Hand-over note after the visit to the university's robotics laboratory

The laboratory teaches motion control and lends machines to student projects. It wants an omnidirectional platform on four mecanum wheels, to carry instruments between rooms and buildings. It will take five a year.

What they need:
- Load: 25 kg bolted on top, with its centre up to 250 mm above the mounting surface. Their instrument frames exist and use eight M6 screws, in two rows 330 mm apart, at 65 and 190 mm each side of the middle. The surface should lie 500 to 700 mm above the floor.
- Size: it must turn on the spot inside a 900 mm circle, because of the doors.
- Motion: 0.8 m/s in any direction, reached within 1 s, also up their 8 % ramps. It must stand on a ramp with the power off.
- Ground: floors out of flat by up to 10 mm under one wheel, and sills of 4 mm. Dry weather only.
- Emergency stop to IEC 60204-1: at rest within 0.6 m, without swerving.
- Supply: 24 V on board, 570 W rated for the whole machine. One person changes the battery pack, so it weighs at most 10 kg and comes out with nothing else removed.
- Mass: two people lift the empty machine over steps, so 60 kg at most.
- Controls: a radio joystick, and a front panel where instruments plug in through two 9-way and one 25-way D-sub sockets.
- Upkeep: their workshop has a lathe, a small mill, a drill press and hand tools. A single worn roller must be replaceable there.

Price: parts and outside work should stay under 9,000 euros a machine.

# The design

## What the ramp asks of one wheel

The mass budget is 45 kg. My sum of the groups comes nearer 51.5 kg, so I size for 51.5 + 25 = 76.5 kg.

Reaching 0.8 m/s in 1 s takes 0.08 g and the ramp another 0.08 g. Together they need 76.5 × 9.81 × 0.16 ≈ 120 N. A wheel carries 190 N at rest. In a diagonal stop down the ramp I estimate 320 N on one front wheel, as the sprung rear axle takes little of the roll. I take 350 N.

## Wheels in the corners of an octagon

Parallel axles are the usual layout. With floor contacts 468 mm apart both ways, and wheels 203 mm across and 82 mm wide, the outer corners lie 275 and 336 mm from the middle. They sweep a circle of 868 mm, which leaves 16 mm a side in a 900 mm door. With the axles pointing at the middle, the same contacts and wheels sweep about 770 mm. All four flats of the cage also stay free for the panel and the battery. I choose the radial axles.

Left-handed wheels on one diagonal and right-handed ones on the other would set all four ground rollers parallel, and the platform would roll away across them. Left-handed wheels on the left and right-handed ones on the right would drive, but both front wheels would push on one line. Four equal brakes would then slew the robot by an estimated 26°, and on a diagonal one rear wheel would give 0.71 of the whole pull. I fit right-handed wheels all round. The front right and rear left ones push along x and the other two along y, so each pair balances about the middle.

At worst, along x or y, a wheel gives 0.50 of the whole pull. Its torque is 0.50 × 120 N × 0.71 × 0.1016 m = 4.3 N m. I size the drives above that, for rolling losses and for the share of a wheel that slips.

## Four wheels on an uneven floor

A stiff frame on four wheels lifts one of them, and a mecanum drive then loses its heading. Springing each wheel would need four guides. One rocking axle needs two pins, so the rear axle plate swings about a fore-and-aft axis 122 mm above the floor. Its ±3° lets a rear wheel rise 468 × sin 3° ≈ 24 mm.

A free rocker would leave the frame on three points, only 117 mm wide each side at the middle. Two springs of 29 N/mm, 115 mm from the pins, give 2 × 29 × 115² = 767 N m/rad, or 13 N m a degree. Rubber buffers end the travel. The front axle is the same 10 mm plate, bolted on four spacers, so one drawing and one drilling jig serve both.

## The drive line, from the middle outward

A 100 W motor gives 0.32 N m at 3,000 rpm. Through a 25:1 planetary gearhead at 90 % this makes 7.2 N m at 120 rpm; I rate it at 7, with 12 at peak. The rim runs at 1.28 m/s, and its share along x or y is 1.28 × 0.71 ≈ 0.90 m/s. The controller holds diagonal runs to 1 m/s.

Motor, gearhead, brake and encoder are bought as one unit, 153 mm long. Its mounting face lies 168 mm out, so four units leave 15 mm each to the centre.

Putting the wheel on the gearhead's shaft would save parts, but would hang 350 N and the side thrust on the gearhead's bearings. I give each wheel a C45 shaft in two 6202 bearings, 30 mm apart, and a jaw coupling. At peak torque the shaft bends by 350 N × 58 mm + 120 N × 102 mm ≈ 32.5 N m. The outboard bearing then carries 32.5 / 0.030 + 350 ≈ 1.4 kN, against a dynamic rating near 7.7 kN.

Housings and motor seats are milled from 6061 and hang under the axle plates. Each has one dowel in a hole and one in a slot, so pieces interchange without fitting.

## Wheels from sheet, rollers from a mould

Forks milled from solid would take long machine time for eight plates a robot. I cut 5 mm 5052 sheet by laser and bend twelve tabs to 45° on each plate. Two plates on a turned hub hold twelve rollers. The tabs, bolt heads and nuts end 5.2 mm inside the tread, clear of the sills.

Each roller has a turned core, two 688 bearings and a sleeve on an M4 through bolt, cut from 100 to 92 mm so that it just fills its locknut. Straight rubber tube would give a bumpy wheel. At 240 rollers a year I accept one mould for a barrel tread of natural rubber, 30 mm across in the middle and 23.1 mm at the ends.

## Cage and plates

A welded frame needs a jig and straightening. Sawn 30 × 30 profile needs neither at five a year. Eight 450 mm posts and four bars form the cage, and put the mounting surface at 599 mm. Base plate, deck, panel and top plate are laser-cut aluminium. The 6 mm top plate is a ring with webs under the instrument frame's screws.

## Battery, stop and leads

Lithium cells would save weight. The 60 kg limit does not need that and the price does not favour it, so I use two 12 V, 15 Ah lead batteries. With tray, clamp, fuse and plug they make a pack of about 8.8 kg. It slides out to the right between acetal guides, after two screws and one plug.

With wheels of one hand, four equal brakes balance about the middle. But a lightly loaded wheel may slip under its brake, and the robot swerve. So the stop is of category 1: the drives run all wheels down in the same 1 s, then the brakes close and torque is removed. From 1 m/s that takes 0.5 m. A held brake gives 0.4 × 25 = 10 N m at the wheel.

Motor leads run under the base plate, rise through one edged slot and end in keyed plugs. Battery wire is 6 mm², behind a 40 A fuse.

## Order of building and service

The side frames go on the base plate first, then the front axle. The rear axle is clamped up against its springs, 2 × 29 × 8 = 464 N, until its pins are in. Wheels, deck, panel, top plate and pack follow.

To change one roller, the wheel comes off its shaft by one M6 screw. Its locknuts and the outer plate's six screws are then slackened. The plate moves out 1.5 mm on its dowels, and the roller comes out once its bolt is drawn.

## Check against the brief

- **Load and fixing:** the eight M6 nuts meet the given pattern. With the load's centre 849 mm above the floor and the empty machine's under 300, the whole's lies below (25 × 849 + 51.5 × 300) / 76.5 ≈ 480 mm. At 0.18 g, in a stop down the ramp, it shifts 86 mm. Even three points would allow 105, so it does not tip. In the hardest stop, side plates of 4 mm would reach about 165 MPa, with yield near 190. That is a margin of only 1.15 on parts that carry the whole machine. In 5 mm sheet they reach 165 × (4/5)² ≈ 106 MPa, a margin of 1.8 on yield. Each turn of the wheel loads the tabs afresh, so fatigue at their bends must still be worked out; strength under 25 kg is to be tested. The top plate's webs are soft: with ends free to tilt I estimate about 11 mm of sag, to be tested with a real instrument frame. Unless that frame stiffens them, they need ribs underneath.
- **Surface height:** met, 599 mm.
- **Turning circle:** met, about 795 mm, set by the stop button's head.
- **Speed:** 0.90 m/s along x or y by calculation. Slip and a low battery will take some of that margin, so it is to be tested.
- **Start on the ramp:** met on torque. It takes 4.3 N m before rolling losses, and the drive gives 7 rated and 12 at peak. Grip is close: in the worst direction I estimate that one front wheel is left with 83 N, and at a friction of 0.7 its 0.7 × 83 = 58 N is just what is asked of it. If it slips, the other three must take up its share; to be tested.
- **Standing on the ramp:** met, 2.2 N m needed and 10 held.
- **Uneven floor:** met, about 24 mm.
- **Sills:** the metal clears 4 mm. In a straight run one pair stands and crosses on its small rollers, so a diagonal crossing is better; to be tested.
- **Dry weather:** met; the body is open and must stay dry.
- **Stop:** 0.5 m by calculation, against 0.6 m, to be tested. Down the ramp a stop from 0.90 m/s takes 0.17 g, more than the start that already uses up one front wheel's grip. A gentler run-down that still ends within 0.6 m must be worked out. If the isolator opens, a fuse blows or a drive fails, only the brakes act. On wheels of one hand they balance about the middle; what slew uneven wheel loads still cause is to be tested.
- **Supply:** 24 V is met. Four motors at an assumed 80 % efficiency take 500 W, and brakes, computer and logic about 70 W. That is 570 W with no margin, to be measured; if it is more, the drives' current limit must come down. The pack's 360 Wh lasts at most 38 minutes at that draw.
- **Pack:** met, about 8.8 kg, and it comes out alone.
- **Empty mass:** met, about 51.5 kg, though over my 45 kg budget.
- **Controls:** the three sockets are met. The radio module is on board, but the hand-held joystick is still to be chosen.
- **Roller change:** met, with hand tools.
- **Price:** not costed, so the 9,000 euros stay open until parts and outside work are priced. Lead batteries, one axle plate for both ends, four equal drives and a single mould serve it.

design.py (build123d, millimetres) builds the pieces and their assembly, and ends with product, the parts list, where each made piece names the folder of its shop programs. Part 1 of 3:

FILE: design.py
"""An octagonal platform on four mecanum wheels whose axes point at its middle.

Front is the side of the control panel (-y); left and right are as seen when facing it.
"""
from math import cos, degrees, radians, sin, sqrt, tan

from build123d import *


BASED = (Align.CENTER, Align.CENTER, Align.MIN)
HUNG = (Align.CENTER, Align.CENTER, Align.MAX)
ROOT2 = sqrt(2)
LEAD_IN, SEAT_LEAD_IN = 0.5, 0.3
EDGE_BREAK = 0.3  # on both sides of top plate, deck, base plate, axle plates and panel, and round the posts' ends
CLEARANCE = {3: 3.4, 4: 4.5, 5: 5.5, 6: 6.6, 8: 9}
PITCH = {3: 0.5, 4: 0.7, 5: 0.8, 6: 1, 8: 1.25}
CORE_HOLE = {4: 3.3, 5: 4.2, 6: 5, 8: 6.8}
CLINCH_HOLE = {3: 4.2, 4: 5.4, 5: 6.4, 6: 8.7}  # self-clinching standoffs and nuts
COUNTERSUNK_HEAD, COUNTERSINK = 13.44, 13.6  # ISO 10642 M6, which lies just under the face

# Cage: 30 x 30 profile with 8 mm slots
PROFILE, PROFILE_CORE, PROFILE_CORNER = 30, 12, 2
PROFILE_VOID, PROFILE_VOID_PITCH = 3.4, 23
SLOT_W, SLOT_LIP, SLOT_ROOM, SLOT_FLOOR = 8.2, 2.2, 16.5, 9
ACROSS, SIDE_W = 700, 300
POST_Z, POST_L = 143, 450
POST_X, POST_Y = (SIDE_W - PROFILE) / 2, (ACROSS - PROFILE) / 2
BAR_L, BAR_Z = SIDE_W - 2 * PROFILE, POST_Z + PROFILE / 2
END_THREAD, BAR_SCREW_SINK = 24, 13.5
BRACKET, BRACKET_T, BRACKET_WEB, BRACKET_HOLE = 28, 4, 3, 18
BRACKET_X = BAR_L / 2 - BRACKET_HOLE
PLATE_GAP = 0.5
TOP_Z, TOP_T = POST_Z + POST_L, 6
TOP_RIM, TOP_CHAMFER_RIM, TOP_WEB, TOP_CROSS_WEB, TOP_CORNER = 45, 26, (143, 187), (175, 205), 8
PAYLOAD_HOLES = [(side * sum(TOP_WEB) / 2, y) for side in (-1, 1) for y in (-190, -65, 65, 190)]  # M6 nuts in the webs, for the load or its eye bolts
BASE_Z, BASE_T, WHEEL_WELL = POST_Z + PROFILE, 5, 284
BASE_TOP = BASE_Z + BASE_T
DECK_TOP, DECK_T = 308, 3
DECK_Z = DECK_TOP - DECK_T
REST_PIN_D, REST_PIN_L = 4, 24  # ISO 8752; each deck bracket stands on one
REST_PIN_Z = DECK_Z - BRACKET - REST_PIN_D / 2
CABLE_SLOT_X, CABLE_SLOT, CABLE_HOLE_D = -152, (42, 170), 34
MOTOR_LEAD, BRAKE_LEAD, ENCODER_LEAD = (6, -11), (3, 0), (5, 10)  # diameter, and place across the cable slot
POWER_HOLE, FEED_HOLE = (-5, -150), (159, -141)
BATTERY_Y = -7  # the middle of the battery pack's track
BASE_WINDOWS = [((-250, 0), (100, 150)), ((220, BATTERY_Y), (140, 96)), ((0, BATTERY_Y), (160, 100)), ((0, -160), (170, 110))]  # middle and size
DECK_WINDOWS = [((0, 225), (260, 130)), ((245, 0), (100, 180)), ((-68, 20), (90, 200)), ((80, -55), (150, 90)), ((-215, 150), (100, 70)), ((215, 160), (90, 70))]
WINDOW_CORNER = 20

# Control panel; places are (x, z)
PANEL_H, PANEL_T = 420, 3
COAT = 0.2  # the openings are so much larger, for the powder
PANEL_Z = TOP_Z - PANEL_H
PANEL_SCREWS = [(side * POST_X, z) for side in (-1, 1) for z in (PANEL_Z + 45, PANEL_Z + PANEL_H / 2, TOP_Z - 15)]
UPPER_ROW, LOWER_ROW = 553, 497
MAIN_ROCKER, MAIN_ROCKER_CUT = (-93, UPPER_ROW), (22, 28)
ROCKERS, ROCKER_CUT = [(-93, LOWER_ROW), (-32, LOWER_ROW), (5, UPPER_ROW), (23, UPPER_ROW), (29, LOWER_ROW)], (13, 19)
LAMPS, LAMP_CUT = [(-74, LOWER_ROW), (-67, UPPER_ROW - 10), (-67, UPPER_ROW + 10), (-13, LOWER_ROW), (42, UPPER_ROW), (48, LOWER_ROW)], 6.5
STOP_BUTTON, STOP_CUT, STOP_NOTCH = (92, 529), 22.3, (3.2, 13)  # IEC 60947-5-1, 22 mm with key notch
KEY_SWITCH, KEY_CUT, KEY_FLATS = (106, 469), 19.2, 16.2
SOCKETS = {9: [(-76, 462), (103, 433)], 25: [(2, 462)]}
# D-sub DE-9 and DB-25 to DIN 41652: pitch of the posts, mating shell, rear shell, and the opening for mounting from the front
SOCKET_PITCH, SOCKET_SHELL = {9: 25, 25: 47}, {9: (16.3, 7.9), 25: (38.4, 7.9)}
SOCKET_REAR, SOCKET_CUT, SOCKET_SLOT = {9: (19.3, 10.7), 25: (41.3, 10.7)}, {9: (22.2, 12.3), 25: (44.3, 12.3)}, 3.1
JACK_POST_D, JACK_POST_FLATS, JACK_POST_H, JACK_POST_L, JACK_POST_PITCH = 2.84, 4.75, 5, 8, 0.635  # UNC 4-40

# Switch plate in the front right chamfer; places are (across, height above the deck)
SWITCH_PLATE_R, SWITCH_PLATE_W, SWITCH_PLATE_H, SWITCH_PLATE_T = 330, 226, 108, 3
SWITCH_FOOT, SWITCH_FOOT_HOLES = 32, [(-90, 22), (50, 22), (90, 22)]
ISOLATOR, ISOLATOR_W, ISOLATOR_PITCH, ISOLATOR_CUT = (0, 56), 66, 52, 50
CHARGE_JACK, JACK_CUT = (72, 54), 16.2  # round socket with an M16 x 1 thread
BEND_R = {2: 2, 3: 4, 5: 6}  # inside radius by thickness

# Wheel
WHEEL_R, WHEEL_AT, ROLLERS, ROLLER_ANGLE = 101.6, 331, 12, 45
ROLLER_D, ROLLER_END_D, ROLLER_L = 30, 23.1, 72
ROLLER_CIRCLE = WHEEL_R - ROLLER_D / 2
CORE_END_D, CORE_MID_D, CORE_TAPER, CORE_BORE = 19, 22, 16, 14
ROLLER_BEARING = (8, 16, 5)  # 688
CORE_SEAT_D, AXLE_JOURNAL_D = ROLLER_BEARING[1] - 0.008, ROLLER_BEARING[0] - 0.01  # N7 for the turning outer ring; g6, on which the inner ring slides
END_FLOAT = 0.3  # of a roller between its spacers
CORE_SEAT_L = ROLLER_BEARING[2] + END_FLOAT / 2
AXLE_L, AXLE_D, AXLE_BORE, AXLE_SHOULDERS = 76, 10, 4.3, 61  # a sleeve that its bolt clamps between two tabs; the shoulders stay clear of the bearings
ROLLER_BOLT_L = 92  # M4 x 100 cut to this length, through both tabs and the sleeve, with a locknut
ROLLER_SPACER = (7.92, 10, (AXLE_L - ROLLER_L) / 2)  # clings to the journal, and hands the roller's thrust from the inner ring to the tab
HUB_L, HUB_D, HUB_FLANGE, HUB_WAIST = 72, 64, 12, 32
SPIGOT_D, SPIGOT_H, HUB_BOLT_CIRCLE, HUB_BOLTS = 30, 2.5, 50, 6
HUB_SEAT_L, HUB_RECESS_D = 45, 24
HUB_DOWEL_DEPTH, PLATE_DOWEL_HOLE = 8, 5.03  # two dowels clock each side plate, one in a hole and one in a slot
SIDE_T, SIDE_ROOT_R = 5, 60
FINGER_ROOT, FINGER_TIP = (-12, 52), (9, 93.3)
TAB_ROOT, TAB_TIP, TAB_END, TAB_CORNER, TAB_RELIEF, TAB_BORE = 66, 79, 6.5, 4, 2, CLEARANCE[4]
SILL = 5.2  # the tabs, bolt heads and nuts stay so far inside the tread, and pass over a sill of 5
TAB_CREASE = AXLE_L / ROOT2 - HUB_L / 2
TAB_SETBACK = BEND_R[SIDE_T] * tan(radians(ROLLER_ANGLE / 2))
TAB_START = TAB_CREASE - TAB_SETBACK
TAB_HOLE = (HUB_L - AXLE_L / ROOT2) / ROOT2 - TAB_SETBACK
HUB_INNER = WHEEL_AT - HUB_L / 2 - SPIGOT_H

# Drive line; places along it are radii from the middle of the robot
AZIMUTH = {"front left": -135, "front right": -45, "rear right": 45, "rear left": 135}  # all right-handed: front right and rear left push along x, the other two along y
WHEEL_BEARING = (15, 35, 11)  # 6202
SHAFT_START, SHAFT_D, SHOULDER_D, STUB_D, STUB_L = 211, 15, 20, 14, 22
SHAFT_END = HUB_INNER + HUB_SEAT_L - 1
CLIP_GROOVE_D, CLIP_GROOVE_W = 14.3, 1.1  # DIN 471, 15 x 1
CLIP_LAND_D, UNDERCUT_D, UNDERCUT_W = 14.9, 14.6, 1.1  # a bearing slides over the land, and is pressed on its own seat only
KEY_W, KEY_DEPTH, KEYWAY_RISE = 5, 3, 2.3  # DIN 6885 A, 5 x 5
WHEEL_KEY_L, WHEEL_KEY_AT, STUB_KEY_L, STUB_KEY_AT = 32, 315, 20, 222.5
SHAFT_THREAD, CENTRE_HOLE = 16, 2.5
HOUSING_AT, HOUSING_L, HOUSING_LIP, HOUSING_LIP_D = 234, 46, 4, 30
HOUSING_END = HOUSING_AT + HOUSING_L
SHIM, SHAFT_FLOAT = (28, 34.8, 1), 0.1  # the shim under the cap is picked, 0.8 to 1.5 thick, to leave the outer rings this float at most
BEARING_AT = (HOUSING_AT + HOUSING_LIP, HOUSING_END - SHIM[2] - SHAFT_FLOAT - WHEEL_BEARING[2])
SHOULDER = (BEARING_AT[0] + WHEEL_BEARING[2], BEARING_AT[1])  # each inner ring is pressed against it from its own end of the shaft
SPACER_AT = BEARING_AT[1] + WHEEL_BEARING[2]
SPACER_L, SPACER_D, SPACER_BORE = HUB_INNER - SPACER_AT, SHOULDER_D, 15.1  # the end screw clamps hub, spacer and inner ring against the shoulder
CAP_D, CAP_T, CAP_BORE, CAP_CIRCLE, CAP_THREAD = 60, 3, 29, 48, 9
BLOCK_W, BLOCK_BELOW, BLOCK_CHAMFER = 76, 31.6, 14
HOUSING_SCREWS = [(x, z) for x in (-27, 27) for z in (9, HOUSING_L - 9)]
HOUSING_DOWELS = [(x, HOUSING_L / 2) for x in (-27, 27)]
SEAT_AT, SEAT_T = 168, 12
SEAT_SCREWS, SEAT_DOWELS = [(x, SEAT_T / 2) for x in (-30, 30)], [(x, SEAT_T / 2) for x in (-12, 12)]
DOWEL_D, DOWEL_L, SHORT_DOWEL_L, DOWEL_DEPTH, BLOCK_THREAD = 5, 16, 12, 7, 13
DOWEL_SLOT = 6  # overall; one dowel places a piece, and the other lines it up in this slot, so their distance may be 0.4 off
GEARHEAD_D, GEARHEAD_L, GEARHEAD_PILOT, GEARHEAD_CIRCLE, GEARHEAD_SHAFT, RATIO = 60, 62, 40, 52, 30, 25
MOTOR_D, MOTOR_L, BRAKE_D, BRAKE_L, ENCODER_D, ENCODER_L = 57, 64, 45, 16, 24, 11
MOTOR_AT = SEAT_AT - GEARHEAD_L - MOTOR_L
COUPLING_D, COUPLING_HUB, COUPLING_GAP = 30, 18.5, 13  # long steel hubs: 59 MPa on the keys' flanks at 12 N m
GUARD_AT, GUARD_L, GUARD_H, GUARD_T, GUARD_CORNER, GUARD_W = 210, 80, 66, 2, 4, BLOCK_W + 1
GUARD_SCREWS = [(x, 8) for x in (-14, 14)]  # under the housing
GUARD_HOLES = [(x, GUARD_AT - HOUSING_AT - z) for x, z in GUARD_SCREWS]
DOWEL_FIT = DOWEL_D + 0.01  # m6

# Axle plates and rocker, as they lie at the rear
AXLE_PLATE_Z, AXLE_PLATE_T = 137, 10
AXLE_PLATE_TOP = AXLE_PLATE_Z + AXLE_PLATE_T
AXLE_PLATE_Y, AXLE_PLATE_X = (93, 225), (147, 225, 171)
AXLE_WINDOW, AXLE_WINDOW_X = (44, 64), 58
BLOCK_ABOVE = AXLE_PLATE_Z - WHEEL_R
AXLE_SPACERS, AXLE_SPACER_D = [(x, y) for x in (-115, 115) for y in (108, 208)], 20
PIVOT_Z, PIVOT_T, PIVOT_BELOW, PIVOT_CHAMFER = 122, 20, 16, 8
LUG_W, LUG_SCREWS, LUG_DOWELS = 44, [(x, PIVOT_T / 2) for x in (-7, 7)], [(x, PIVOT_T / 2) for x in (-16, 16)]
PIVOT_W, PIVOT_SCREWS, PIVOT_DOWELS = 62, [(x, PIVOT_T / 2) for x in (-15, 15)], [(x, PIVOT_T / 2) for x in (-25, 25)]
PIN_D, PIN_HEAD, BUSH_D, BUSH_L, BUSH_FLANGE, PIVOT_PLAY = 12, (16, 3), 16, 20, (20, 2), 0.3
PIN_FIT, BUSH_FIT = PIN_D - 0.08, BUSH_D + 0.04  # d9 in bush and lug; the bush s7 in its H7 bore
PIN_GROOVE_D, PIN_GROOVE_W = 10, 6.4  # takes the set screw's tip
PIN_L = 2 * PIVOT_T + BUSH_FLANGE[1] + PIVOT_PLAY
PIVOT_BLOCK_Y = (AXLE_PLATE_Y[0] + PIVOT_T / 2, AXLE_PLATE_Y[1] - PIVOT_T / 2)
PIVOT_LUG_Y = (PIVOT_BLOCK_Y[0] - PIN_L + PIVOT_T, PIVOT_BLOCK_Y[1] + PIN_L - PIVOT_T)
BUFFERS, BUFFER_D, BUFFER_H, ROCK = [(-112, 182), (112, 182)], 20, 20, 3
THICK_WASHER = (CLEARANCE[6], 22, 3)  # at each shaft's end, and as a spigot in each end of the rocker's springs
# Two springs of 29 N/mm, set 8 short, hold the frame level on the rocker with 13 N m a degree; both still press at either buffer.
# Their ends are closed and ground: solid at 17.5, and 20.1 long at a buffer.
SPRINGS = [(x, y) for x, y in AXLE_SPACERS if y < sum(AXLE_PLATE_Y) / 2]
SPRING_D, SPRING_WIRE, SPRING_COILS, SPRING_FREE, SPRING_L = 29.5, 3.5, 3, 34, BASE_Z - AXLE_PLATE_TOP

# Batteries and electrics
# The batteries, their fuse and their plug make one pack, which slides out to the right between two guides; places on it are from the middle of the batteries.
BATTERY = (98, 151, 95)
TERMINAL_X, TERMINAL_Y, TERMINAL_D, TERMINAL_H = 28, -63, 12, 3
LUG_PALM, LUG_L, LUG_BARREL = (10, 1.2), 24, 7  # ring lug for M5 and 6 mm2, DIN 46237
TRAY_T, TRAY_L, TRAY_END, TRAY_LIP = 2, 250, 240, 18
TRAY_W = BATTERY[1] + 2 * TRAY_T + 1
TRAY_BUTTONS, TRAY_SCREWS = [(-114, y) for y in (-55, 55)], [(228, y) for y in (-66, 66)]
GUIDE_X, GUIDE, GUIDE_NOSE, GUIDE_PLAY = 125, (195, 22, 8), (45, 19), 0.5  # the nose leads the tray in from between the corner brackets
GUIDE_SCREWS = [(x, GUIDE[1] / 2) for x in (15, 135)]
PULL_AT, PULL, PULL_OPENING, PULL_PITCH = (229, 0), (20, 114, 42), (74, 32), 94  # draws the pack out
STRAP, STRAP_RISE, STRAP_PITCH = (190, 25), 10, 160  # carries it, over its centre of mass
HANDLE_FOOT = 3
BUTTON_NECK, BUTTON_D, BUTTON_H = (9, TRAY_T + 0.3), 16, 4.5
TRAY_SLOT, TRAY_MOUTH = BUTTON_NECK[0] + 0.6, (4, 16)
CLAMP_STUDS = [(x, y) for x in (-115, 115) for y in (-14, 14)]
PACK_SOCKET_AT, PACK_SOCKET, PACK_POLES, PACK_SOCKET_PITCH = (194, 0), (48, 36, 16), 16, 28
CLAMP_W, PAD_T, PAD_SQUEEZE, PAD_L, SIDE_PAD_L = 50, 5, 1.5, 190, 70
CLAMP_INSIDE = 2 * (BATTERY[0] + PAD_T - PAD_SQUEEZE)
CLAMP_H = BATTERY[2] + PAD_T - PAD_SQUEEZE + TRAY_T
BATTERY_Z = BASE_TOP + TRAY_T
CONVERTER_AT, CONVERTER, CONVERTER_PITCH = (-165, -148), (66, 80, 42), 94
MAIN_FUSE_AT, MAIN_FUSE, MAIN_FUSE_PITCH, MAIN_FUSE_POLES = (165, -55), (56, 24, 22), 70, 30
CHARGE_FUSE_AT, CHARGE_FUSE, CHARGE_FUSE_PITCH, CHARGE_FUSE_POLES = (222, -112), (36, 20, 20), 50, 20
DRIVE_X, DRIVE, DRIVE_PITCH = -251, (110, 28, 85), 124
DRIVE_Y = {"front left": -20, "front right": -60, "rear right": 60, "rear left": 20}
COMPUTER_AT, COMPUTER, COMPUTER_HOLES = (80, 70), (150, 105, 48), (164, 70)
RAIL_AT, RAIL_L, RAIL_PITCH, RAIL_H = (-150, -150), 250, 230, 7.5  # EN 60715, 35 x 7.5
RETURN_BLOCK, DRIVE_FUSES, LOGIC_FUSES, CUT_OFF, CONTACTOR, OFF_DELAY = (45, 50, 38), (50, 60, 50), (20, 60, 50), (30, 70, 52), (45, 70, 62), (22.5, 70, 52)
RETURN_X, DRIVE_FUSES_X, LOGIC_FUSES_X, CUT_OFF_X, CONTACTOR_X, OFF_DELAY_X = -233, -185, -149.5, -124, -86, -51.5
EAR, EAR_T = 14, 3
RADIO_Z, RADIO, RADIO_PITCH = 513, (24, 76, 24), 90
BOARD_AT, BOARD, BOARD_HOLES, STANDOFF_L = (0, -255), (160, 100, 1.6), (148, 64), 12
BOARD_Z = DECK_Z + STANDOFF_L
BOARD_PLUG_PITCH, BOARD_PLUG_Y = 11.5, -42
BOARD_SOCKETS = {"supply": (-56, 42), "contactor": (-32, 41), "charger": (0, 42), "drives": (22, 42), "computer": (48, 42)}


def grid(dx, dy):
    return [(x, y) for x in (-dx / 2, dx / 2) for y in (-dy / 2, dy / 2)]


def pair(dx=0, dy=0):
    return [(-dx / 2, -dy / 2), (dx / 2, dy / 2)]


def ring_of(diameter, count, start=0):
    return [turned((diameter / 2, 0), start + 360 * k / count) for k in range(count)]


def turned(point, angle):
    c, s = cos(radians(angle)), sin(radians(angle))
    return (point[0] * c - point[1] * s, point[0] * s + point[1] * c)


def shifted(points, by):
    return [(x + by[0], y + by[1]) for x, y in points]


def all_round(points, count=4):
    return [turned(p, 360 * k / count) for k in range(count) for p in points]


def tapped(size, depth):
    """A blind thread, with the core hole three pitches deeper."""
    Hole(size / 2, depth)
    Hole(CORE_HOLE[size] / 2, depth + 3 * PITCH[size])


def dowel_hole(depth):
    """Reamed H7, with a lead-in."""
    CounterSinkHole(DOWEL_D / 2, DOWEL_D / 2 + SEAT_LEAD_IN, depth, 90)


def round_edges(part, *diameters):
    """The circular edges of these diameters."""
    return [e for e in part.edges().filter_by(GeomType.CIRCLE) if any(abs(2 * e.radius - d) < 1e-4 for d in diameters)]


def board_plug(k):
    return (BOARD_PLUG_PITCH * (k - (len(PANEL_LEADS) - 1) / 2), BOARD_PLUG_Y)


PANEL_LEADS = sorted([(STOP_BUTTON, "stop"), (KEY_SWITCH, "key"), *[(p, "rocker") for p in ROCKERS], *[(p, "lamp") for p in LAMPS]])
POST_HOLES = all_round([(-POST_X, -POST_Y), (POST_X, -POST_Y)])
BRACKET_HOLES = all_round([(-BRACKET_X, -POST_Y), (BRACKET_X, -POST_Y)])
BAR_HOLES = all_round([(0, -POST_Y)])
LUG_HOLES, LUG_DOWEL_HOLES = ([(x, y) for y in PIVOT_LUG_Y for x, _ in places] for places in (LUG_SCREWS, LUG_DOWELS))
PIVOT_HOLES, PIVOT_DOWEL_HOLES = ([(x, y) for y in PIVOT_BLOCK_Y for x, _ in places] for places in (PIVOT_SCREWS, PIVOT_DOWELS))
HUB_DOWELS = pair(dy=HUB_BOLT_CIRCLE)
SPACER_HOLES = [turned(p, 180) for p in AXLE_SPACERS]
BUTTON_HOLES, TRAY_HOLES = shifted(TRAY_BUTTONS, (0, BATTERY_Y)), shifted(TRAY_SCREWS, (0, BATTERY_Y))
SOCKET_STUDS = shifted(pair(dy=PACK_SOCKET_PITCH), PACK_SOCKET_AT)
PULL_STUDS, STRAP_STUDS = shifted(pair(dy=PULL_PITCH), PULL_AT), pair(STRAP_PITCH)
GUIDE_FACE = TRAY_W / 2 + TRAY_T + GUIDE_PLAY
GUIDE_HOLES = [(GUIDE_X + x, BATTERY_Y + side * (GUIDE_FACE + y)) for side in (-1, 1) for x, y in GUIDE_SCREWS]
TRAY_STUDS = {5: CLAMP_STUDS + PULL_STUDS, 4: shifted(pair(MAIN_FUSE_PITCH), MAIN_FUSE_AT), 3: SOCKET_STUDS}
BASE_EAR_HOLES = shifted(pair(dy=CONVERTER_PITCH), CONVERTER_AT)
BASE_NUT_HOLES = BASE_EAR_HOLES + GUIDE_HOLES
DECK_EAR_HOLES = ([p for y in DRIVE_Y.values() for p in shifted(pair(DRIVE_PITCH), (DRIVE_X, y))] + shifted(grid(*COMPUTER_HOLES), COMPUTER_AT)
                  + shifted(pair(CHARGE_FUSE_PITCH), CHARGE_FUSE_AT))
SWITCH_HOLES = [turned((SWITCH_PLATE_R - back, across), AZIMUTH["front right"]) for across, back in SWITCH_FOOT_HOLES]
RAIL_HOLES = shifted(pair(RAIL_PITCH), RAIL_AT)
STANDOFF_HOLES = shifted(grid(*BOARD_HOLES), BOARD_AT)
DECK_NUT_HOLES = DECK_EAR_HOLES + SWITCH_HOLES + RAIL_HOLES


def under_axle(points, start, azimuths=(45, 135)):
    """Where holes of a block that starts at this radius lie in the axle plate."""
    return [turned((start + along, across), a) for a in azimuths for across, along in points]


AXLE_SCREW_HOLES = under_axle(HOUSING_SCREWS, HOUSING_AT) + under_axle(SEAT_SCREWS, SEAT_AT) + PIVOT_HOLES
AXLE_DOWEL_HOLES = under_axle(HOUSING_DOWELS, HOUSING_AT) + under_axle(SEAT_DOWELS, SEAT_AT) + PIVOT_DOWEL_HOLES


# ---------------------------------------------------------------- cage

def slot_outline():
    """One T-slot of the profile, open toward +y."""
    face, floor = PROFILE / 2, PROFILE_CORE / 2
    half = [(SLOT_W / 2, face), (SLOT_W / 2, face - SLOT_LIP), (SLOT_ROOM / 2, face - SLOT_LIP), (SLOT_ROOM / 2, floor + (SLOT_ROOM - SLOT_FLOOR) / 2), (SLOT_FLOOR / 2, floor)]
    return half + [(-x, y) for x, y in reversed(half)]


def profile_section():
    with BuildSketch() as section:
        RectangleRounded(PROFILE, PROFILE, PROFILE_CORNER)
        with PolarLocations(0, 4):
            Polygon(*slot_outline()[::-1], align=None, mode=Mode.SUBTRACT)
        Circle(CORE_HOLE[8] / 2, mode=Mode.SUBTRACT)
        with Locations(*grid(PROFILE_VOID_PITCH, PROFILE_VOID_PITCH)):
            Circle(PROFILE_VOID / 2, mode=Mode.SUBTRACT)
    return section.sketch


def make_post():
    with BuildPart() as post:
        extrude(profile_section(), POST_L)
        with Locations((0, 0, POST_L)):
            Hole(4, END_THREAD)
        with Locations(Plane.YZ.offset(PROFILE / 2)):
            with Locations((0, BAR_Z - POST_Z)):
                CounterBoreHole(CLEARANCE[8] / 2, BAR_SCREW_SINK / 2, (PROFILE - PROFILE_CORE) / 2, (PROFILE + PROFILE_CORE) / 2 + 1)
            with Locations((0, REST_PIN_Z - POST_Z)):
                Hole(REST_PIN_D / 2, PROFILE)
    return post.part


def make_side_bar():
    with BuildPart() as bar:
        extrude(profile_section(), BAR_L)
        with Locations((0, 0, 0), (0, 0, BAR_L)):
            Hole(4, END_THREAD)
    return bar.part


def octagon(across, side):
    return all_round([(-side / 2, -across / 2), (side / 2, -across / 2)])


def make_top_plate():
    inside = ACROSS - 2 * TOP_RIM
    with BuildPart() as plate:
        with BuildSketch() as windows:
            Polygon(*octagon(inside, ACROSS + SIDE_W - 2 * ROOT2 * TOP_CHAMFER_RIM - inside), align=None)
            with Locations(*pair(sum(TOP_WEB))):
                Rectangle(TOP_WEB[1] - TOP_WEB[0], ACROSS, mode=Mode.SUBTRACT)
            with Locations(*pair(dy=sum(TOP_CROSS_WEB))):
                Rectangle(sum(TOP_WEB), TOP_CROSS_WEB[1] - TOP_CROSS_WEB[0], mode=Mode.SUBTRACT)
            fillet(windows.vertices(), TOP_CORNER)
        with BuildSketch() as outline:
            Polygon(*octagon(ACROSS, SIDE_W), align=None)
            fillet(outline.vertices(), TOP_CORNER)
        extrude(outline.sketch - windows.sketch, TOP_T)
        with Locations(*POST_HOLES):
            Hole(CLEARANCE[8] / 2)
        with Locations(*PAYLOAD_HOLES):
            Hole(CLINCH_HOLE[6] / 2)
    return plate.part


def make_base_plate():
    arm, end = BAR_L / 2 - PLATE_GAP, ACROSS / 2 - PLATE_GAP
    root = WHEEL_WELL * ROOT2 - arm
    with BuildPart() as plate:
        with BuildSketch() as outline:
            Polygon(*all_round([(-arm, -root), (-arm, -end), (arm, -end), (arm, -root)]), align=None)
            fillet(outline.vertices(), 3)
            with Locations((CABLE_SLOT_X, 0)):
                RectangleRounded(*CABLE_SLOT, 10, mode=Mode.SUBTRACT)
            for middle, size in BASE_WINDOWS:
                with Locations(middle):
                    RectangleRounded(*size, WINDOW_CORNER, mode=Mode.SUBTRACT)
        extrude(amount=BASE_T)
        with Locations(*BRACKET_HOLES, *LUG_HOLES, *SPACER_HOLES, *BUFFERS, *SPRINGS):
            Hole(CLEARANCE[6] / 2)
        with Locations(*[(x, y, BASE_T) for x, y in BAR_HOLES]):  # the battery pack slides over one of these screws
            CounterSinkHole(CLEARANCE[6] / 2, COUNTERSINK / 2, counter_sink_angle=90)
        with Locations(*[(x, y, BASE_T) for x, y in LUG_DOWEL_HOLES]):
            dowel_hole(BASE_T + 1)
        with Locations(*BUTTON_HOLES, *TRAY_HOLES):
            Hole(CLINCH_HOLE[5] / 2)
        with Locations(*BASE_NUT_HOLES):
            Hole(CLINCH_HOLE[4] / 2)
    return plate.part


def make_deck():
    arm, end = BAR_L / 2 - PLATE_GAP, ACROSS / 2 - PLATE_GAP
    notch, shoulder = ACROSS / 2 - PROFILE - PLATE_GAP, SIDE_W / 2 + PLATE_GAP
    with BuildPart() as deck:
        with BuildSketch() as outline:
            Polygon(*all_round([(-shoulder, -notch), (-arm, -notch), (-arm, -end), (arm, -end), (arm, -notch), (shoulder, -notch)]), align=None)
            fillet(outline.vertices(), 2)
            with Locations((CABLE_SLOT_X, 0)):
                RectangleRounded(*CABLE_SLOT, 10, mode=Mode.SUBTRACT)
            for middle, size in DECK_WINDOWS:
                with Locations(middle):
                    RectangleRounded(*size, WINDOW_CORNER, mode=Mode.SUBTRACT)
        extrude(amount=DECK_T)
        with Locations(POWER_HOLE, FEED_HOLE):
            Hole(CABLE_HOLE_D / 2)
        with Locations(*BRACKET_HOLES):
            Hole(CLEARANCE[6] / 2)
        with Locations(*DECK_NUT_HOLES):
            Hole(CLINCH_HOLE[4] / 2)
        with Locations(*STANDOFF_HOLES):
            Hole(CLINCH_HOLE[3] / 2)
    return deck.part


def socket_holes(ways):
    return [p for place in SOCKETS[ways] for p in shifted(pair(SOCKET_PITCH[ways]), place)]


def make_panel():
    """Its face lies at z = PANEL_T, and y is the height above the floor."""
    with BuildSketch() as double_d:
        Circle((KEY_CUT + COAT) / 2)
        Rectangle(KEY_FLATS + COAT, 2 * KEY_CUT, mode=Mode.INTERSECT)
    with BuildPart() as panel:
        with BuildSketch():
            with Locations((0, PANEL_Z + PANEL_H / 2)):
                RectangleRounded(SIDE_W, PANEL_H, 2)
            for places, (wide, high) in (([MAIN_ROCKER], MAIN_ROCKER_CUT), (ROCKERS, ROCKER_CUT)):
                with Locations(*places):
                    Rectangle(wide + COAT, high + COAT, mode=Mode.SUBTRACT)
            with Locations(STOP_BUTTON):
                Circle((STOP_CUT + COAT) / 2, mode=Mode.SUBTRACT)
                Rectangle(STOP_NOTCH[0] + COAT, STOP_NOTCH[1] + COAT / 2, align=(Align.CENTER, Align.MIN), mode=Mode.SUBTRACT)
            with Locations(KEY_SWITCH):
                add(double_d.sketch, mode=Mode.SUBTRACT)
            for ways, places in SOCKETS.items():
                with Locations(*places):
                    RectangleRounded(SOCKET_CUT[ways][0] + COAT, SOCKET_CUT[ways][1] + COAT, 2, mode=Mode.SUBTRACT)
                    SlotCenterToCenter(SOCKET_PITCH[ways], SOCKET_SLOT + COAT, mode=Mode.SUBTRACT)
        extrude(amount=PANEL_T)
        for places, d in ((LAMPS, LAMP_CUT + COAT), (PANEL_SCREWS, CLEARANCE[5])):
            with Locations(*places):
                Hole(d / 2)
    return panel.part


def folded_section(points, thickness):
    """The section of a strip folded at right angles; the points are the corners of its middle line."""
    with BuildSketch() as section:
        with BuildLine():
            FilletPolyline(*points, radius=BEND_R[thickness] + thickness / 2)
        trace(line_width=thickness)
    return section.sketch


def make_switch_plate():
    """Its face lies at z = 0, and y is the height above the deck."""
    t = SWITCH_PLATE_T
    section = folded_section([(SWITCH_PLATE_H, -t / 2), (t / 2, -t / 2), (t / 2, -SWITCH_FOOT)], t)
    with BuildPart() as plate:
        extrude(Plane.YZ * section, SWITCH_PLATE_W / 2, both=True)
        fillet(plate.edges().filter_by(Axis.Z).group_by(Axis.Y)[-1], 4)
        for places, d in (([ISOLATOR], ISOLATOR_CUT), (shifted(grid(ISOLATOR_PITCH, ISOLATOR_PITCH), ISOLATOR), CLEARANCE[4]), ([CHARGE_JACK], JACK_CUT)):
            with Locations(*places):
                Hole(d / 2)
        with Locations(Plane.XZ):
            with Locations(*[(across, -back) for across, back in SWITCH_FOOT_HOLES]):
                Hole(CLEARANCE[4] / 2)
    return plate.part


def tray_openings():
    """Two flared slots that slide under the buttons, and the holes of screws and studs."""
    end, (deep, wide) = -TRAY_L / 2, TRAY_MOUTH
    with BuildSketch() as openings:
        for x, y in TRAY_BUTTONS:
            with Locations(((x + end) / 2, y)):
                SlotCenterToCenter(x - end, TRAY_SLOT)
            with Locations((end, y)):
                Polygon((0, -wide / 2), (deep, -TRAY_SLOT / 2), (deep, TRAY_SLOT / 2), (0, wide / 2), align=None)
        for d, places in ((CLEARANCE[5], TRAY_SCREWS), *TRAY_STUDS.items()):
            with Locations(*places):
                Circle(d / 2)
    return openings.sketch


def make_battery_tray():
    t, side = TRAY_T, (TRAY_W + TRAY_T) / 2
    section = folded_section([(-side, TRAY_LIP), (-side, t / 2), (side, t / 2), (side, TRAY_LIP)], t)
    with BuildPart() as tray:
        extrude(Plane.YZ.offset(-TRAY_L / 2) * section, TRAY_L / 2 + TRAY_END, dir=(1, 0, 0))
        extrude(tray_openings(), t, dir=(0, 0, 1), mode=Mode.SUBTRACT)
    return tray.part


def make_tray_button():
    with BuildPart() as button:
        with Locations((0, 0, BUTTON_NECK[1])):
            Cylinder(BUTTON_D / 2, BUTTON_H - BUTTON_NECK[1], align=BASED)
        chamfer(round_edges(button, BUTTON_D), LEAD_IN)
        Cylinder(BUTTON_NECK[0] / 2, BUTTON_NECK[1], align=BASED)
        Hole(CLEARANCE[5] / 2)
    return button.part


def make_tray_guide():
    """The tray runs along its face at y = 0; turned over, it serves on the other side."""
    (length, wide, high), (nose, flare) = GUIDE, GUIDE_NOSE
    with BuildPart() as guide:
        with BuildSketch() as outline:
            Polygon((0, 0), (length - nose, 0), (length, flare), (length, wide), (0, wide), align=None)
            fillet(outline.vertices(), 1)
        extrude(amount=high)
        with Locations(*GUIDE_SCREWS):
            Hole(CLEARANCE[4] / 2)
    return guide.part


def make_battery_clamp():
    t, leg, top = TRAY_T, (CLAMP_INSIDE + TRAY_T) / 2, CLAMP_H - TRAY_T / 2
    section = folded_section([(-TRAY_L / 2, t / 2), (-leg, t / 2), (-leg, top), (leg, top), (leg, t / 2), (TRAY_L / 2, t / 2)], t)
    with BuildPart() as clamp:
        extrude(Plane.XZ * section, CLAMP_W / 2, both=True)
        for places, d in ((CLAMP_STUDS, CLEARANCE[5]), (STRAP_STUDS, 5)):
            with Locations(*places):
                Hole(d / 2)
    return clamp.part


def foam_pad(length):
    with BuildPart() as pad:
        with BuildSketch():
            RectangleRounded(length, CLAMP_W - 2, 2)
        extrude(amount=PAD_T)
    return pad.part


def make_battery_pad():
    return foam_pad(PAD_L)


def make_side_pad():
    return foam_pad(SIDE_PAD_L)


def make_supervisor_board():
    with BuildPart() as board:
        with BuildSketch():
            Rectangle(*BOARD[:2])
        extrude(amount=BOARD[2])
        with Locations(*grid(*BOARD_HOLES)):
            Hole(1.6)
    return board.part


# ---------------------------------------------------------------- axles and drive line

def make_axle_plate():
    (near, far), (inner, widest, outer) = AXLE_PLATE_Y, AXLE_PLATE_X
    half = [(inner, near), (widest, near + widest - inner), (outer, far)]
    with BuildPart() as plate:
        with BuildSketch() as outline:
            Polygon(*half, *[(-x, y) for x, y in reversed(half)], align=None)
            fillet(outline.vertices(), 4)
            with Locations(*shifted(pair(2 * AXLE_WINDOW_X), (0, (near + far) / 2))):
                RectangleRounded(*AXLE_WINDOW, 15, mode=Mode.SUBTRACT)
        extrude(amount=AXLE_PLATE_T)
        for places, d in ((AXLE_SCREW_HOLES, CLEARANCE[6]), (AXLE_SPACERS, 6)):
            with Locations(*places):
                Hole(d / 2)
        with Locations(*[(x, y, AXLE_PLATE_T) for x, y in AXLE_DOWEL_HOLES]):
            dowel_hole(AXLE_PLATE_T + 1)
    return plate.part


def make_axle_spacer():
    with BuildPart() as spacer:
        Cylinder(AXLE_SPACER_D / 2, BASE_Z - AXLE_PLATE_TOP, align=BASED)
        chamfer(round_edges(spacer, AXLE_SPACER_D), LEAD_IN)
        Hole(CLEARANCE[6] / 2)
    return spacer.part


def block_outline(width, above, below, corner):
    """A block that hangs from a plate, about the axis of its bore."""
    half = [(width / 2 - corner, -below), (width / 2, corner - below), (width / 2, above)]
    return half + [(-x, y) for x, y in reversed(half)]


def top_face(above):
    """The face by which a block hangs: x across it, y along its bore."""
    return Plane((0, above, 0), x_dir=(-1, 0, 0), z_dir=(0, 1, 0))


def dowel_slot():
    """The room of a slot as wide as its dowel, with a lead-in."""
    with BuildPart() as slot:
        with BuildSketch():
            SlotOverall(DOWEL_SLOT, DOWEL_D)
        extrude(amount=-DOWEL_DEPTH)
        with BuildSketch():
            SlotOverall(DOWEL_SLOT + 2 * SEAT_LEAD_IN, DOWEL_D + 2 * SEAT_LEAD_IN)
        extrude(amount=-SEAT_LEAD_IN, taper=45)
    return slot.part


def dowel_seats(hole, slot):
    """A reamed hole, and a slot that points at it."""
    with Locations(hole):
        dowel_hole(DOWEL_DEPTH)
    with Locations(slot):
        add(dowel_slot(), mode=Mode.SUBTRACT)


def pivot_piece(width, above, bore, screws, dowels, set_screw):
    with BuildPart() as piece:
        with BuildSketch():
            Polygon(*block_outline(width, above, PIVOT_BELOW, PIVOT_CHAMFER), align=None)
            Circle(bore / 2, mode=Mode.SUBTRACT)
        extrude(amount=PIVOT_T)
        chamfer(round_edges(piece, bore), LEAD_IN)
        with Locations(top_face(above)):
            with Locations(*screws):
                tapped(6, BLOCK_THREAD)
            dowel_seats(*dowels)
        if set_screw:
            with Locations(Plane((0, -PIVOT_BELOW, PIVOT_T / 2), z_dir=(0, -1, 0))):
                Hole(3, PIVOT_BELOW)
    return piece.part


def make_pivot_lug():
    return pivot_piece(LUG_W, BASE_Z - PIVOT_Z, PIN_D, LUG_SCREWS, LUG_DOWELS, set_screw=True)


def make_pivot_block():
    return pivot_piece(PIVOT_W, AXLE_PLATE_Z - PIVOT_Z, BUSH_D, PIVOT_SCREWS, PIVOT_DOWELS, set_screw=False)


def make_pivot_pin():
    with BuildPart() as pin:
        Cylinder(PIN_FIT / 2, PIN_L, align=BASED)
        Cylinder(PIN_HEAD[0] / 2, PIN_HEAD[1], align=HUNG)
        ends = pin.edges().group_by(Axis.Z)
        chamfer(ends[0] + ends[-1], LEAD_IN)
        with Locations((0, 0, PIVOT_T / 2)):
            Cylinder(PIN_D, PIN_GROOVE_W, mode=Mode.SUBTRACT)
            Cylinder(PIN_GROOVE_D / 2, PIN_GROOVE_W)
    return pin.part


def make_rocker_spring():
    with BuildPart() as spring:
        Cylinder(SPRING_D / 2, SPRING_L, align=BASED)
        Hole(SPRING_D / 2 - SPRING_WIRE)
    return spring.part


def make_bearing_housing():
    with BuildPart() as housing:
        with BuildSketch():
            Polygon(*block_outline(BLOCK_W, BLOCK_ABOVE, BLOCK_BELOW, BLOCK_CHAMFER), align=None)
        extrude(amount=HOUSING_L)
        with Locations((0, 0, HOUSING_L)):
            CounterBoreHole(HOUSING_LIP_D / 2, WHEEL_BEARING[1] / 2, HOUSING_L - HOUSING_LIP)
        chamfer(ShapeList(round_edges(housing, WHEEL_BEARING[1])).sort_by(Axis.Z)[-1], LEAD_IN)
        with Locations(*[(x, y, HOUSING_L) for x, y in ring_of(CAP_CIRCLE, 4, 45)]):
            tapped(4, CAP_THREAD)
        with Locations(top_face(BLOCK_ABOVE)):
            with Locations(*HOUSING_SCREWS):
                tapped(6, BLOCK_THREAD)
            dowel_seats(*HOUSING_DOWELS)
        with Locations(Plane.XZ.offset(BLOCK_BELOW)):
            with Locations(*GUARD_SCREWS):
                tapped(4, CAP_THREAD)
    return housing.part


def make_coupling_guard():
    """A channel that closes the gap between motor seat and housing; y runs along the drive line."""
    t, side = GUARD_T, (GUARD_W + GUARD_T) / 2
    section = folded_section([(-side, GUARD_H), (-side, t / 2), (side, t / 2), (side, GUARD_H)], t)
    with BuildPart() as guard:
        extrude(Plane.XZ * section, GUARD_L / 2, both=True)
        fillet(guard.edges().filter_by(Axis.X).group_by(Axis.Z)[-1], GUARD_CORNER)
        with Locations(*GUARD_HOLES):
            Hole(CLEARANCE[4] / 2)
    return guard.part


def make_motor_seat():
    with BuildPart() as seat:
        with BuildSketch():
            Polygon(*block_outline(BLOCK_W, BLOCK_ABOVE, BLOCK_BELOW, BLOCK_CHAMFER), align=None)
            Circle(GEARHEAD_PILOT / 2, mode=Mode.SUBTRACT)
        extrude(amount=SEAT_T)
        chamfer(round_edges(seat, GEARHEAD_PILOT), LEAD_IN)
        with Locations(*ring_of(GEARHEAD_CIRCLE, 4, 45)):
            Hole(CLEARANCE[5] / 2)
        with Locations(top_face(BLOCK_ABOVE)):
            with Locations(*SEAT_SCREWS):
                tapped(6, BLOCK_THREAD)
            dowel_seats(*SEAT_DOWELS)
    return seat.part


def make_bearing_spacer():
    with BuildPart() as spacer:
        Cylinder(SPACER_D / 2, SPACER_L, align=BASED)
        Hole(SPACER_BORE / 2)
        chamfer(round_edges(spacer, SPACER_D, SPACER_BORE), SEAT_LEAD_IN)
    return spacer.part


def make_bearing_cap():
    with BuildPart() as cap:
        Cylinder(CAP_D / 2, CAP_T, align=BASED)
        Hole(CAP_BORE / 2)
        with Locations(*ring_of(CAP_CIRCLE, 4, 45)):
            Hole(CLEARANCE[4] / 2)
    return cap.part


JOURNAL_D, WHEEL_SEAT_D, STUB_FIT = SHAFT_D + 0.01, SHAFT_D - 0.015, STUB_D - 0.01  # k6; g6, over which the outboard bearing slides; h6
SHAFT_KEYS = [(WHEEL_KEY_AT, WHEEL_KEY_L, SHAFT_D), (STUB_KEY_AT, STUB_KEY_L, STUB_D)]


def make_wheel_shaft():
    """Along z, with z the radius from the middle of the robot; the keyways face +x."""
    steps = [(STUB_FIT, SHAFT_START), (CLIP_LAND_D, SHAFT_START + STUB_L), (CLIP_GROOVE_D, BEARING_AT[0] - CLIP_GROOVE_W), (JOURNAL_D, BEARING_AT[0]),
             (UNDERCUT_D, SHOULDER[0] - UNDERCUT_W), (SHOULDER_D, SHOULDER[0]), (UNDERCUT_D, SHOULDER[1]), (JOURNAL_D, SHOULDER[1] + UNDERCUT_W),
             (WHEEL_SEAT_D, SPACER_AT), (0, SHAFT_END)]
    with BuildPart() as shaft:
        for (d, start), (_, end) in zip(steps, steps[1:]):
            with Locations((0, 0, start)):
                Cylinder(d / 2, end - start, align=BASED)
        ends = shaft.edges().group_by(Axis.Z)
        chamfer(ends[0] + ends[-1], LEAD_IN)
        chamfer(ShapeList(round_edges(shaft, CLIP_LAND_D)).sort_by(Axis.Z)[0], SEAT_LEAD_IN)
        with Locations((0, 0, SHAFT_START)):
            Cone(CENTRE_HOLE * tan(radians(30)), 0, CENTRE_HOLE, align=BASED, mode=Mode.SUBTRACT)
        for at, length, d in SHAFT_KEYS:
            with BuildSketch(Plane.YZ.offset(d / 2 - KEY_DEPTH)):
                with Locations((0, at)):
                    SlotOverall(length, KEY_W, rotation=90)
            extrude(amount=KEY_W, mode=Mode.SUBTRACT)
        with Locations((0, 0, SHAFT_END)):
            tapped(6, SHAFT_THREAD)
    return shaft.part


# ---------------------------------------------------------------- wheel

def make_hub():
    """About the wheel's middle; its keyed seat is toward -z."""
    end = HUB_L / 2 + SPIGOT_H
    with BuildPart() as hub:
        Cylinder(HUB_D / 2, HUB_L)
        chamfer(round_edges(hub, HUB_D), LEAD_IN)
        Cylinder(HUB_D, HUB_L - 2 * HUB_FLANGE, mode=Mode.SUBTRACT)
        Cylinder(HUB_WAIST / 2, HUB_L)
        Cylinder(SPIGOT_D / 2, 2 * end)
        with Locations((0, 0, end)):
            CounterBoreHole(SHAFT_D / 2, HUB_RECESS_D / 2, 2 * end - HUB_SEAT_L)
        ends = hub.edges().group_by(Axis.Z)
        chamfer(ends[0] + ends[-1], LEAD_IN)
        with Locations((0, 0, -end)):
            Box(SHAFT_D / 2 + KEYWAY_RISE, KEY_W, HUB_SEAT_L, align=(Align.MIN, Align.CENTER, Align.MIN), mode=Mode.SUBTRACT)
        with Locations(*ring_of(HUB_BOLT_CIRCLE, HUB_BOLTS)):
            Hole(2.5, HUB_L)
        with Locations(*[(x, y, side * HUB_L / 2) for side in (-1, 1) for x, y in HUB_DOWELS]):
            Cylinder(DOWEL_D / 2, 2 * HUB_DOWEL_DEPTH, mode=Mode.SUBTRACT)
    return hub.part


def star_outline():
    """The flat part of a right-hand side plate: a disc with one finger for each roller."""
    relief = TAB_START - TAB_RELIEF
    with BuildSketch() as star:
        Circle(SIDE_ROOT_R)
        with PolarLocations(0, ROLLERS):
            Polygon(FINGER_ROOT, (relief, FINGER_ROOT[1]), (relief, TAB_ROOT), (TAB_START, TAB_ROOT), (TAB_START, FINGER_TIP[1]), FINGER_TIP, align=None)
        for radius, corner in ((SIDE_ROOT_R, 3), (Vector(relief, TAB_ROOT).length, 1.5), (Vector(FINGER_TIP).length, 5)):
            fillet([v for v in star.vertices() if abs(Vector(v).length - radius) < 1e-4], corner)
        Circle((SPIGOT_D + 0.2) / 2, mode=Mode.SUBTRACT)
        with Locations(*ring_of(HUB_BOLT_CIRCLE, HUB_BOLTS)):
            Circle(CLEARANCE[5] / 2, mode=Mode.SUBTRACT)
    return star.sketch


def tab_outline():
    """A tab, with x measured from the end of its bend; its outer edge follows the wheel's circle."""
    end = TAB_HOLE + TAB_END
    with BuildSketch() as tab:
        with BuildLine():
            Polyline((0, FINGER_TIP[1]), (0, TAB_ROOT), (end, TAB_TIP), tab_edge(end))
            ThreePointArc(tab_edge(end), tab_edge(TAB_HOLE), (0, FINGER_TIP[1]))
        make_face()
        fillet(tab.vertices().group_by(Axis.X)[-1], TAB_CORNER)
    return tab.sketch


def tab_edge(x):
    across = TAB_START + (BEND_R[SIDE_T] + SIDE_T + x) / ROOT2
    return (x, sqrt((WHEEL_R - SILL) ** 2 - across ** 2))


TAB_BEND = Axis((TAB_START, 0, SIDE_T + BEND_R[SIDE_T]), (0, -1, 0))
TAB_FACE = Plane(Pos(TAB_BEND.position) * Rot(0, -ROLLER_ANGLE, 0) * Pos(0, 0, -TAB_BEND.position.Z))  # the outer face of the first tab

def make_side_plate():
    """Its outer face lies at z = 0, and the tabs are bent up."""
    with BuildPart() as tab:
        with BuildSketch(Plane.YZ.offset(TAB_START)):
            with Locations((TAB_ROOT, 0)):
                Rectangle(FINGER_TIP[1] - TAB_ROOT, SIDE_T, align=(Align.MIN, Align.MIN))
        revolve(axis=TAB_BEND, revolution_arc=ROLLER_ANGLE)
        with BuildSketch(TAB_FACE):
            add(tab_outline())
            with Locations((TAB_HOLE, ROLLER_CIRCLE)):
                Circle(TAB_BORE / 2, mode=Mode.SUBTRACT)
        extrude(amount=SIDE_T)
    with BuildPart() as plate:
        extrude(star_outline(), SIDE_T)
        with Locations(HUB_DOWELS[0]):
            Hole(PLATE_DOWEL_HOLE / 2)
        with BuildSketch():
            with Locations(HUB_DOWELS[1]):
                SlotOverall(DOWEL_SLOT, PLATE_DOWEL_HOLE, rotation=90)
        extrude(amount=SIDE_T, mode=Mode.SUBTRACT)
        with PolarLocations(0, ROLLERS):
            add(tab.part)
    return plate.part


def core_body():
    end, middle = ROLLER_L / 2, ROLLER_L / 2 - CORE_TAPER
    with BuildPart() as body:
        with BuildSketch(Plane.XZ):
            Polygon((0, -end), (CORE_END_D / 2, -end), (CORE_MID_D / 2, -middle), (CORE_MID_D / 2, middle), (CORE_END_D / 2, end), (0, end), align=None)
        revolve(axis=Axis.Z)
    return body.part


def make_roller_core():
    with BuildPart() as core:
        add(core_body())
        Hole(CORE_BORE / 2)
        with Locations((0, 0, -ROLLER_L / 2), (0, 0, ROLLER_L / 2)):
            Hole(CORE_SEAT_D / 2, CORE_SEAT_L)
        chamfer([e for e in round_edges(core, CORE_SEAT_D) if abs(e.center().Z) > ROLLER_L / 2 - 1], SEAT_LEAD_IN)
    return core.part


def tread_barrel():
    """Its arc follows the wheel's circle as the roller passes over the floor."""
    low, high = (ROLLER_END_D / 2, -ROLLER_L / 2), (ROLLER_END_D / 2, ROLLER_L / 2)
    with BuildPart() as barrel:
        with BuildSketch(Plane.XZ):
            with BuildLine():
                ThreePointArc(low, (ROLLER_D / 2, 0), high)
                Polyline(high, (0, high[1]), (0, low[1]), low)
            make_face()
        revolve(axis=Axis.Z)
    return barrel.part


def make_roller_tread():
    with BuildPart() as tread:
        add(tread_barrel())
        add(core_body(), mode=Mode.SUBTRACT)
    return tread.part


def make_roller_axle():
    with BuildPart() as axle:
        Cylinder(AXLE_JOURNAL_D / 2, AXLE_L)
        chamfer(round_edges(axle, AXLE_JOURNAL_D), SEAT_LEAD_IN)
        Cylinder(AXLE_D / 2, AXLE_SHOULDERS)
        Hole(AXLE_BORE / 2)
        chamfer(round_edges(axle, AXLE_BORE), SEAT_LEAD_IN)
    return axle.part


# ---------------------------------------------------------------- standard parts

SOCKET_HEAD = {3: (5.5, 3, 2.5), 4: (7, 4, 3), 5: (8.5, 5, 4), 6: (10, 6, 5), 8: (13, 8, 6)}  # ISO 4762: across, high, key
BUTTON_HEAD = {4: (7.6, 2.2, 2.5), 5: (9.5, 2.75, 3), 8: (14, 4.4, 5)}  # ISO 7380


def hex_socket(key, top, depth):
    with BuildPart() as socket:
        with BuildSketch(Plane.XY.offset(top)):
            RegularPolygon(key / 2, 6, major_radius=False)
        extrude(amount=-depth)
    return socket.part


def make_socket_screw(size, length):
    across, high, key = SOCKET_HEAD[size]
    with BuildPart() as screw:
        Cylinder(size / 2, length, align=HUNG)
        Cylinder(across / 2, high, align=BASED)
        ends = screw.edges().group_by(Axis.Z)
        chamfer(ends[0] + ends[-1], size / 10)
        add(hex_socket(key, high, 0.55 * high), mode=Mode.SUBTRACT)
    return screw.part


def make_button_screw(size, length):
    across, high, key = BUTTON_HEAD[size]
    with BuildPart() as screw:
        with BuildSketch(Plane.XZ):
            with BuildLine():
                rim, crown = (across / 2, 0.15 * high), (0.65 * key, high)
                Polyline(crown, (0, high), (0, -length), (0.4 * size, -length), (size / 2, size / 10 - length), (size / 2, 0), (across / 2, 0), rim)
                RadiusArc(crown, rim, 0.6 * across)
            make_face()
        revolve(axis=Axis.Z)
        add(hex_socket(key, high, 0.6 * high), mode=Mode.SUBTRACT)
    return screw.part


def make_countersunk_screw(length):
    """M6; its origin lies in the head's top."""
    with BuildPart() as screw:
        Cylinder(3, length, align=HUNG)
        chamfer(screw.edges().sort_by(Axis.Z)[0], 0.6)
        Cone(3, COUNTERSUNK_HEAD / 2, COUNTERSUNK_HEAD / 2 - 3, align=HUNG)
        add(hex_socket(4, 0, 2.6), mode=Mode.SUBTRACT)
    return screw.part


def make_set_screw(size, length):
    with BuildPart() as screw:
        Cylinder(size / 2, length, align=HUNG)
        chamfer(screw.edges().sort_by(Axis.Z)[0], size / 10)
        add(hex_socket(size / 2, 0, size / 2), mode=Mode.SUBTRACT)
    return screw.part


def make_stud(size, length):
    with BuildPart() as stud:
        Cylinder(size / 2, length, align=BASED)
        chamfer(stud.edges().sort_by(Axis.Z)[-1], size / 10)
    return stud.part


def make_nut(size, flats, high, collar=0):
    with BuildPart() as nut:
        with BuildSketch():
            RegularPolygon(flats / 2, 6, major_radius=False)
        extrude(amount=high)
        if collar:
            Cylinder(0.45 * flats, high + collar, align=BASED)
        Hole(size / 2)
    return nut.part


def make_ring(bore, outside, width):
    with BuildPart() as ring:
        Cylinder(outside / 2, width, align=BASED)
        Hole(bore / 2)
    return ring.part


def make_bearing_rings(bore, outside, width):
    split = bore + 0.32 * (outside - bore)
    return make_ring(bore, split, width), make_ring(split + 0.1, outside, width)


def make_clinch_nut(size, across, high=2):
    with BuildPart() as nut:
        Cylinder(across / 2, high, align=BASED)
        Cylinder(CLINCH_HOLE[size] / 2, 0.9, align=HUNG)
        Hole(size / 2)
    return nut.part


def make_dowel(length):
    with BuildPart() as dowel:
        Cylinder(DOWEL_FIT / 2, length, align=BASED)
        chamfer(round_edges(dowel, DOWEL_FIT), 0.5)
    return dowel.part


def make_key(length):
    with BuildPart() as key:
        with BuildSketch(Plane.YZ):
            SlotOverall(length, KEY_W, rotation=90)
        extrude(amount=KEY_W)
    return key.part


def make_circlip():
    with BuildPart() as clip:
        with BuildSketch():
            with Locations((-0.5, 0)):
                Circle(9.8)
            with Locations((9, 0)):
                RectangleRounded(4, 9, 1.5)
                Rectangle(8, 1.5, mode=Mode.SUBTRACT)
            Circle(CLIP_GROOVE_D / 2, mode=Mode.SUBTRACT)
            with Locations(*shifted(pair(dy=5), (9.2, 0))):
                Circle(0.85, mode=Mode.SUBTRACT)
        extrude(amount=1)
    return clip.part


def make_slot_nut(size):
    """Its origin lies in the profile's face; x runs along the slot. A sprung ball bears on the slot's floor, and keeps it where it is put."""
    half = [(5, -7.5), (7.5, -5), (7.5, -SLOT_LIP), (3.9, -SLOT_LIP), (3.9, -0.5)]
    with BuildPart() as nut:
        with BuildSketch(Plane.YZ):
            Polygon(*half, *[(-y, z) for y, z in reversed(half)], align=None)
        extrude(amount=10, both=True)
        Hole(size / 2)
        with Locations((6.5, 0, (PROFILE_CORE - PROFILE) / 2 + 2)):
            Sphere(2)
    return nut.part


def make_corner_bracket():
    """Its legs lie along +x and +z."""
    t = BRACKET_T
    with BuildPart() as bracket:
        with BuildSketch(Plane.XZ):
            Polygon((0, 0), (BRACKET, 0), (BRACKET, t), (t, BRACKET), (0, BRACKET), align=None)
        extrude(amount=BRACKET / 2, both=True)
        with Locations((t, 0, t)):
            Box(BRACKET, BRACKET - 2 * BRACKET_WEB, BRACKET, align=(Align.MIN, Align.CENTER, Align.MIN), mode=Mode.SUBTRACT)
        with Locations(Pos(BRACKET_HOLE, 0, 0), Pos(0, 0, BRACKET_HOLE) * Rot(0, 90, 0)):
            Hole(CLEARANCE[6] / 2, t + 1)
    return bracket.part


def make_bush():
    with BuildPart() as bush:
        Cylinder(BUSH_FIT / 2, BUSH_L - BUSH_FLANGE[1], align=HUNG)
        Cylinder(BUSH_FLANGE[0] / 2, BUSH_FLANGE[1], align=BASED)
        Hole(PIN_D / 2)
    return bush.part


def make_buffer():
    with BuildPart() as buffer:
        Cylinder(BUFFER_D / 2, BUFFER_H, align=HUNG)
        fillet(buffer.edges().sort_by(Axis.Z)[0], 1)
        Cylinder(3, 15, align=BASED)
    return buffer.part


def make_pull_handle():
    """A bridge along y, with a well for a nut in each leg."""
    with BuildPart() as handle:
        with BuildSketch(Plane.YZ) as bridge:
            Rectangle(*PULL[1:], align=(Align.CENTER, Align.MIN))
            fillet(bridge.vertices().group_by(Axis.Y)[-1], 18)
            RectangleRounded(PULL_OPENING[0], 2 * PULL_OPENING[1], 10, mode=Mode.SUBTRACT)
        extrude(amount=PULL[0] / 2, both=True)
        fillet([e for e in handle.edges() if abs(e.center().X) > PULL[0] / 2 - 0.1 and e.center().Z > 0.1], 2.5)
        with Locations(*[(x, y, PULL[2]) for x, y in pair(dy=PULL_PITCH)]):
            CounterBoreHole(CLEARANCE[5] / 2, 7, PULL[2] - HANDLE_FOOT)
    return handle.part


def make_strap_handle():
    """As it lies at rest, along x; it draws out of its ends to take the hand."""
    end, foot, t = STRAP[0] / 2, STRAP_PITCH - STRAP[0] / 2, HANDLE_FOOT
    with BuildPart() as strap:
        with BuildSketch(Plane.XZ):
            with BuildLine():
                for z in (0, t):
                    ThreePointArc((-foot, z), (0, z + STRAP_RISE), (foot, z))
                for side in (-1, 1):
                    Polyline((side * foot, 0), (side * end, 0), (side * end, t), (side * foot, t))
            make_face()
        extrude(amount=STRAP[1] / 2, both=True)
        fillet(strap.edges().filter_by(Axis.Z), 8)
        with Locations(*STRAP_STUDS):
            Hole(CLEARANCE[5] / 2)
    return strap.part


# ---------------------------------------------------------------- gearmotor and coupling, along z from the gearhead's face

ROTOR_BACK = -GEARHEAD_L - MOTOR_L
BRAKE_BACK = ROTOR_BACK - BRAKE_L


def make_gearhead():
    with BuildPart() as case:
        Cylinder(GEARHEAD_D / 2, GEARHEAD_L, align=HUNG)
        chamfer(round_edges(case, GEARHEAD_D), 1)
        Cylinder(GEARHEAD_PILOT / 2, 3, align=BASED)
        with Locations((0, 0, -14)):
            Cylinder(22, GEARHEAD_L - 22, align=HUNG, mode=Mode.SUBTRACT)
        Hole(8.55)
        with Locations(*ring_of(GEARHEAD_CIRCLE, 4, 45)):
            Hole(2.5, 10)
    return case.part


def make_gearhead_output():
    with BuildPart() as output:
        Cylinder(STUB_D / 2, GEARHEAD_SHAFT, align=BASED)
        with Locations((0, 0, 4)):
            Cylinder(8.5, 18.1, align=HUNG)
        with Locations((0, 0, -14.1)):
            Cylinder(21, 18, align=HUNG)
        with Locations((STUB_D / 2 - KEY_DEPTH, 0, GEARHEAD_SHAFT - 11)):
            add(make_key(20))
    return output.part


def make_motor_stator():
    with BuildPart() as stator:
        with Locations((0, 0, ROTOR_BACK)):
            Cylinder(MOTOR_D / 2, MOTOR_L, align=BASED)
        chamfer(round_edges(stator, MOTOR_D), 1)
        with Locations((0, 0, ROTOR_BACK + 10)):
            Cylinder(14.5, MOTOR_L - 20, align=BASED, mode=Mode.SUBTRACT)
        Hole(4.05)
    return stator.part
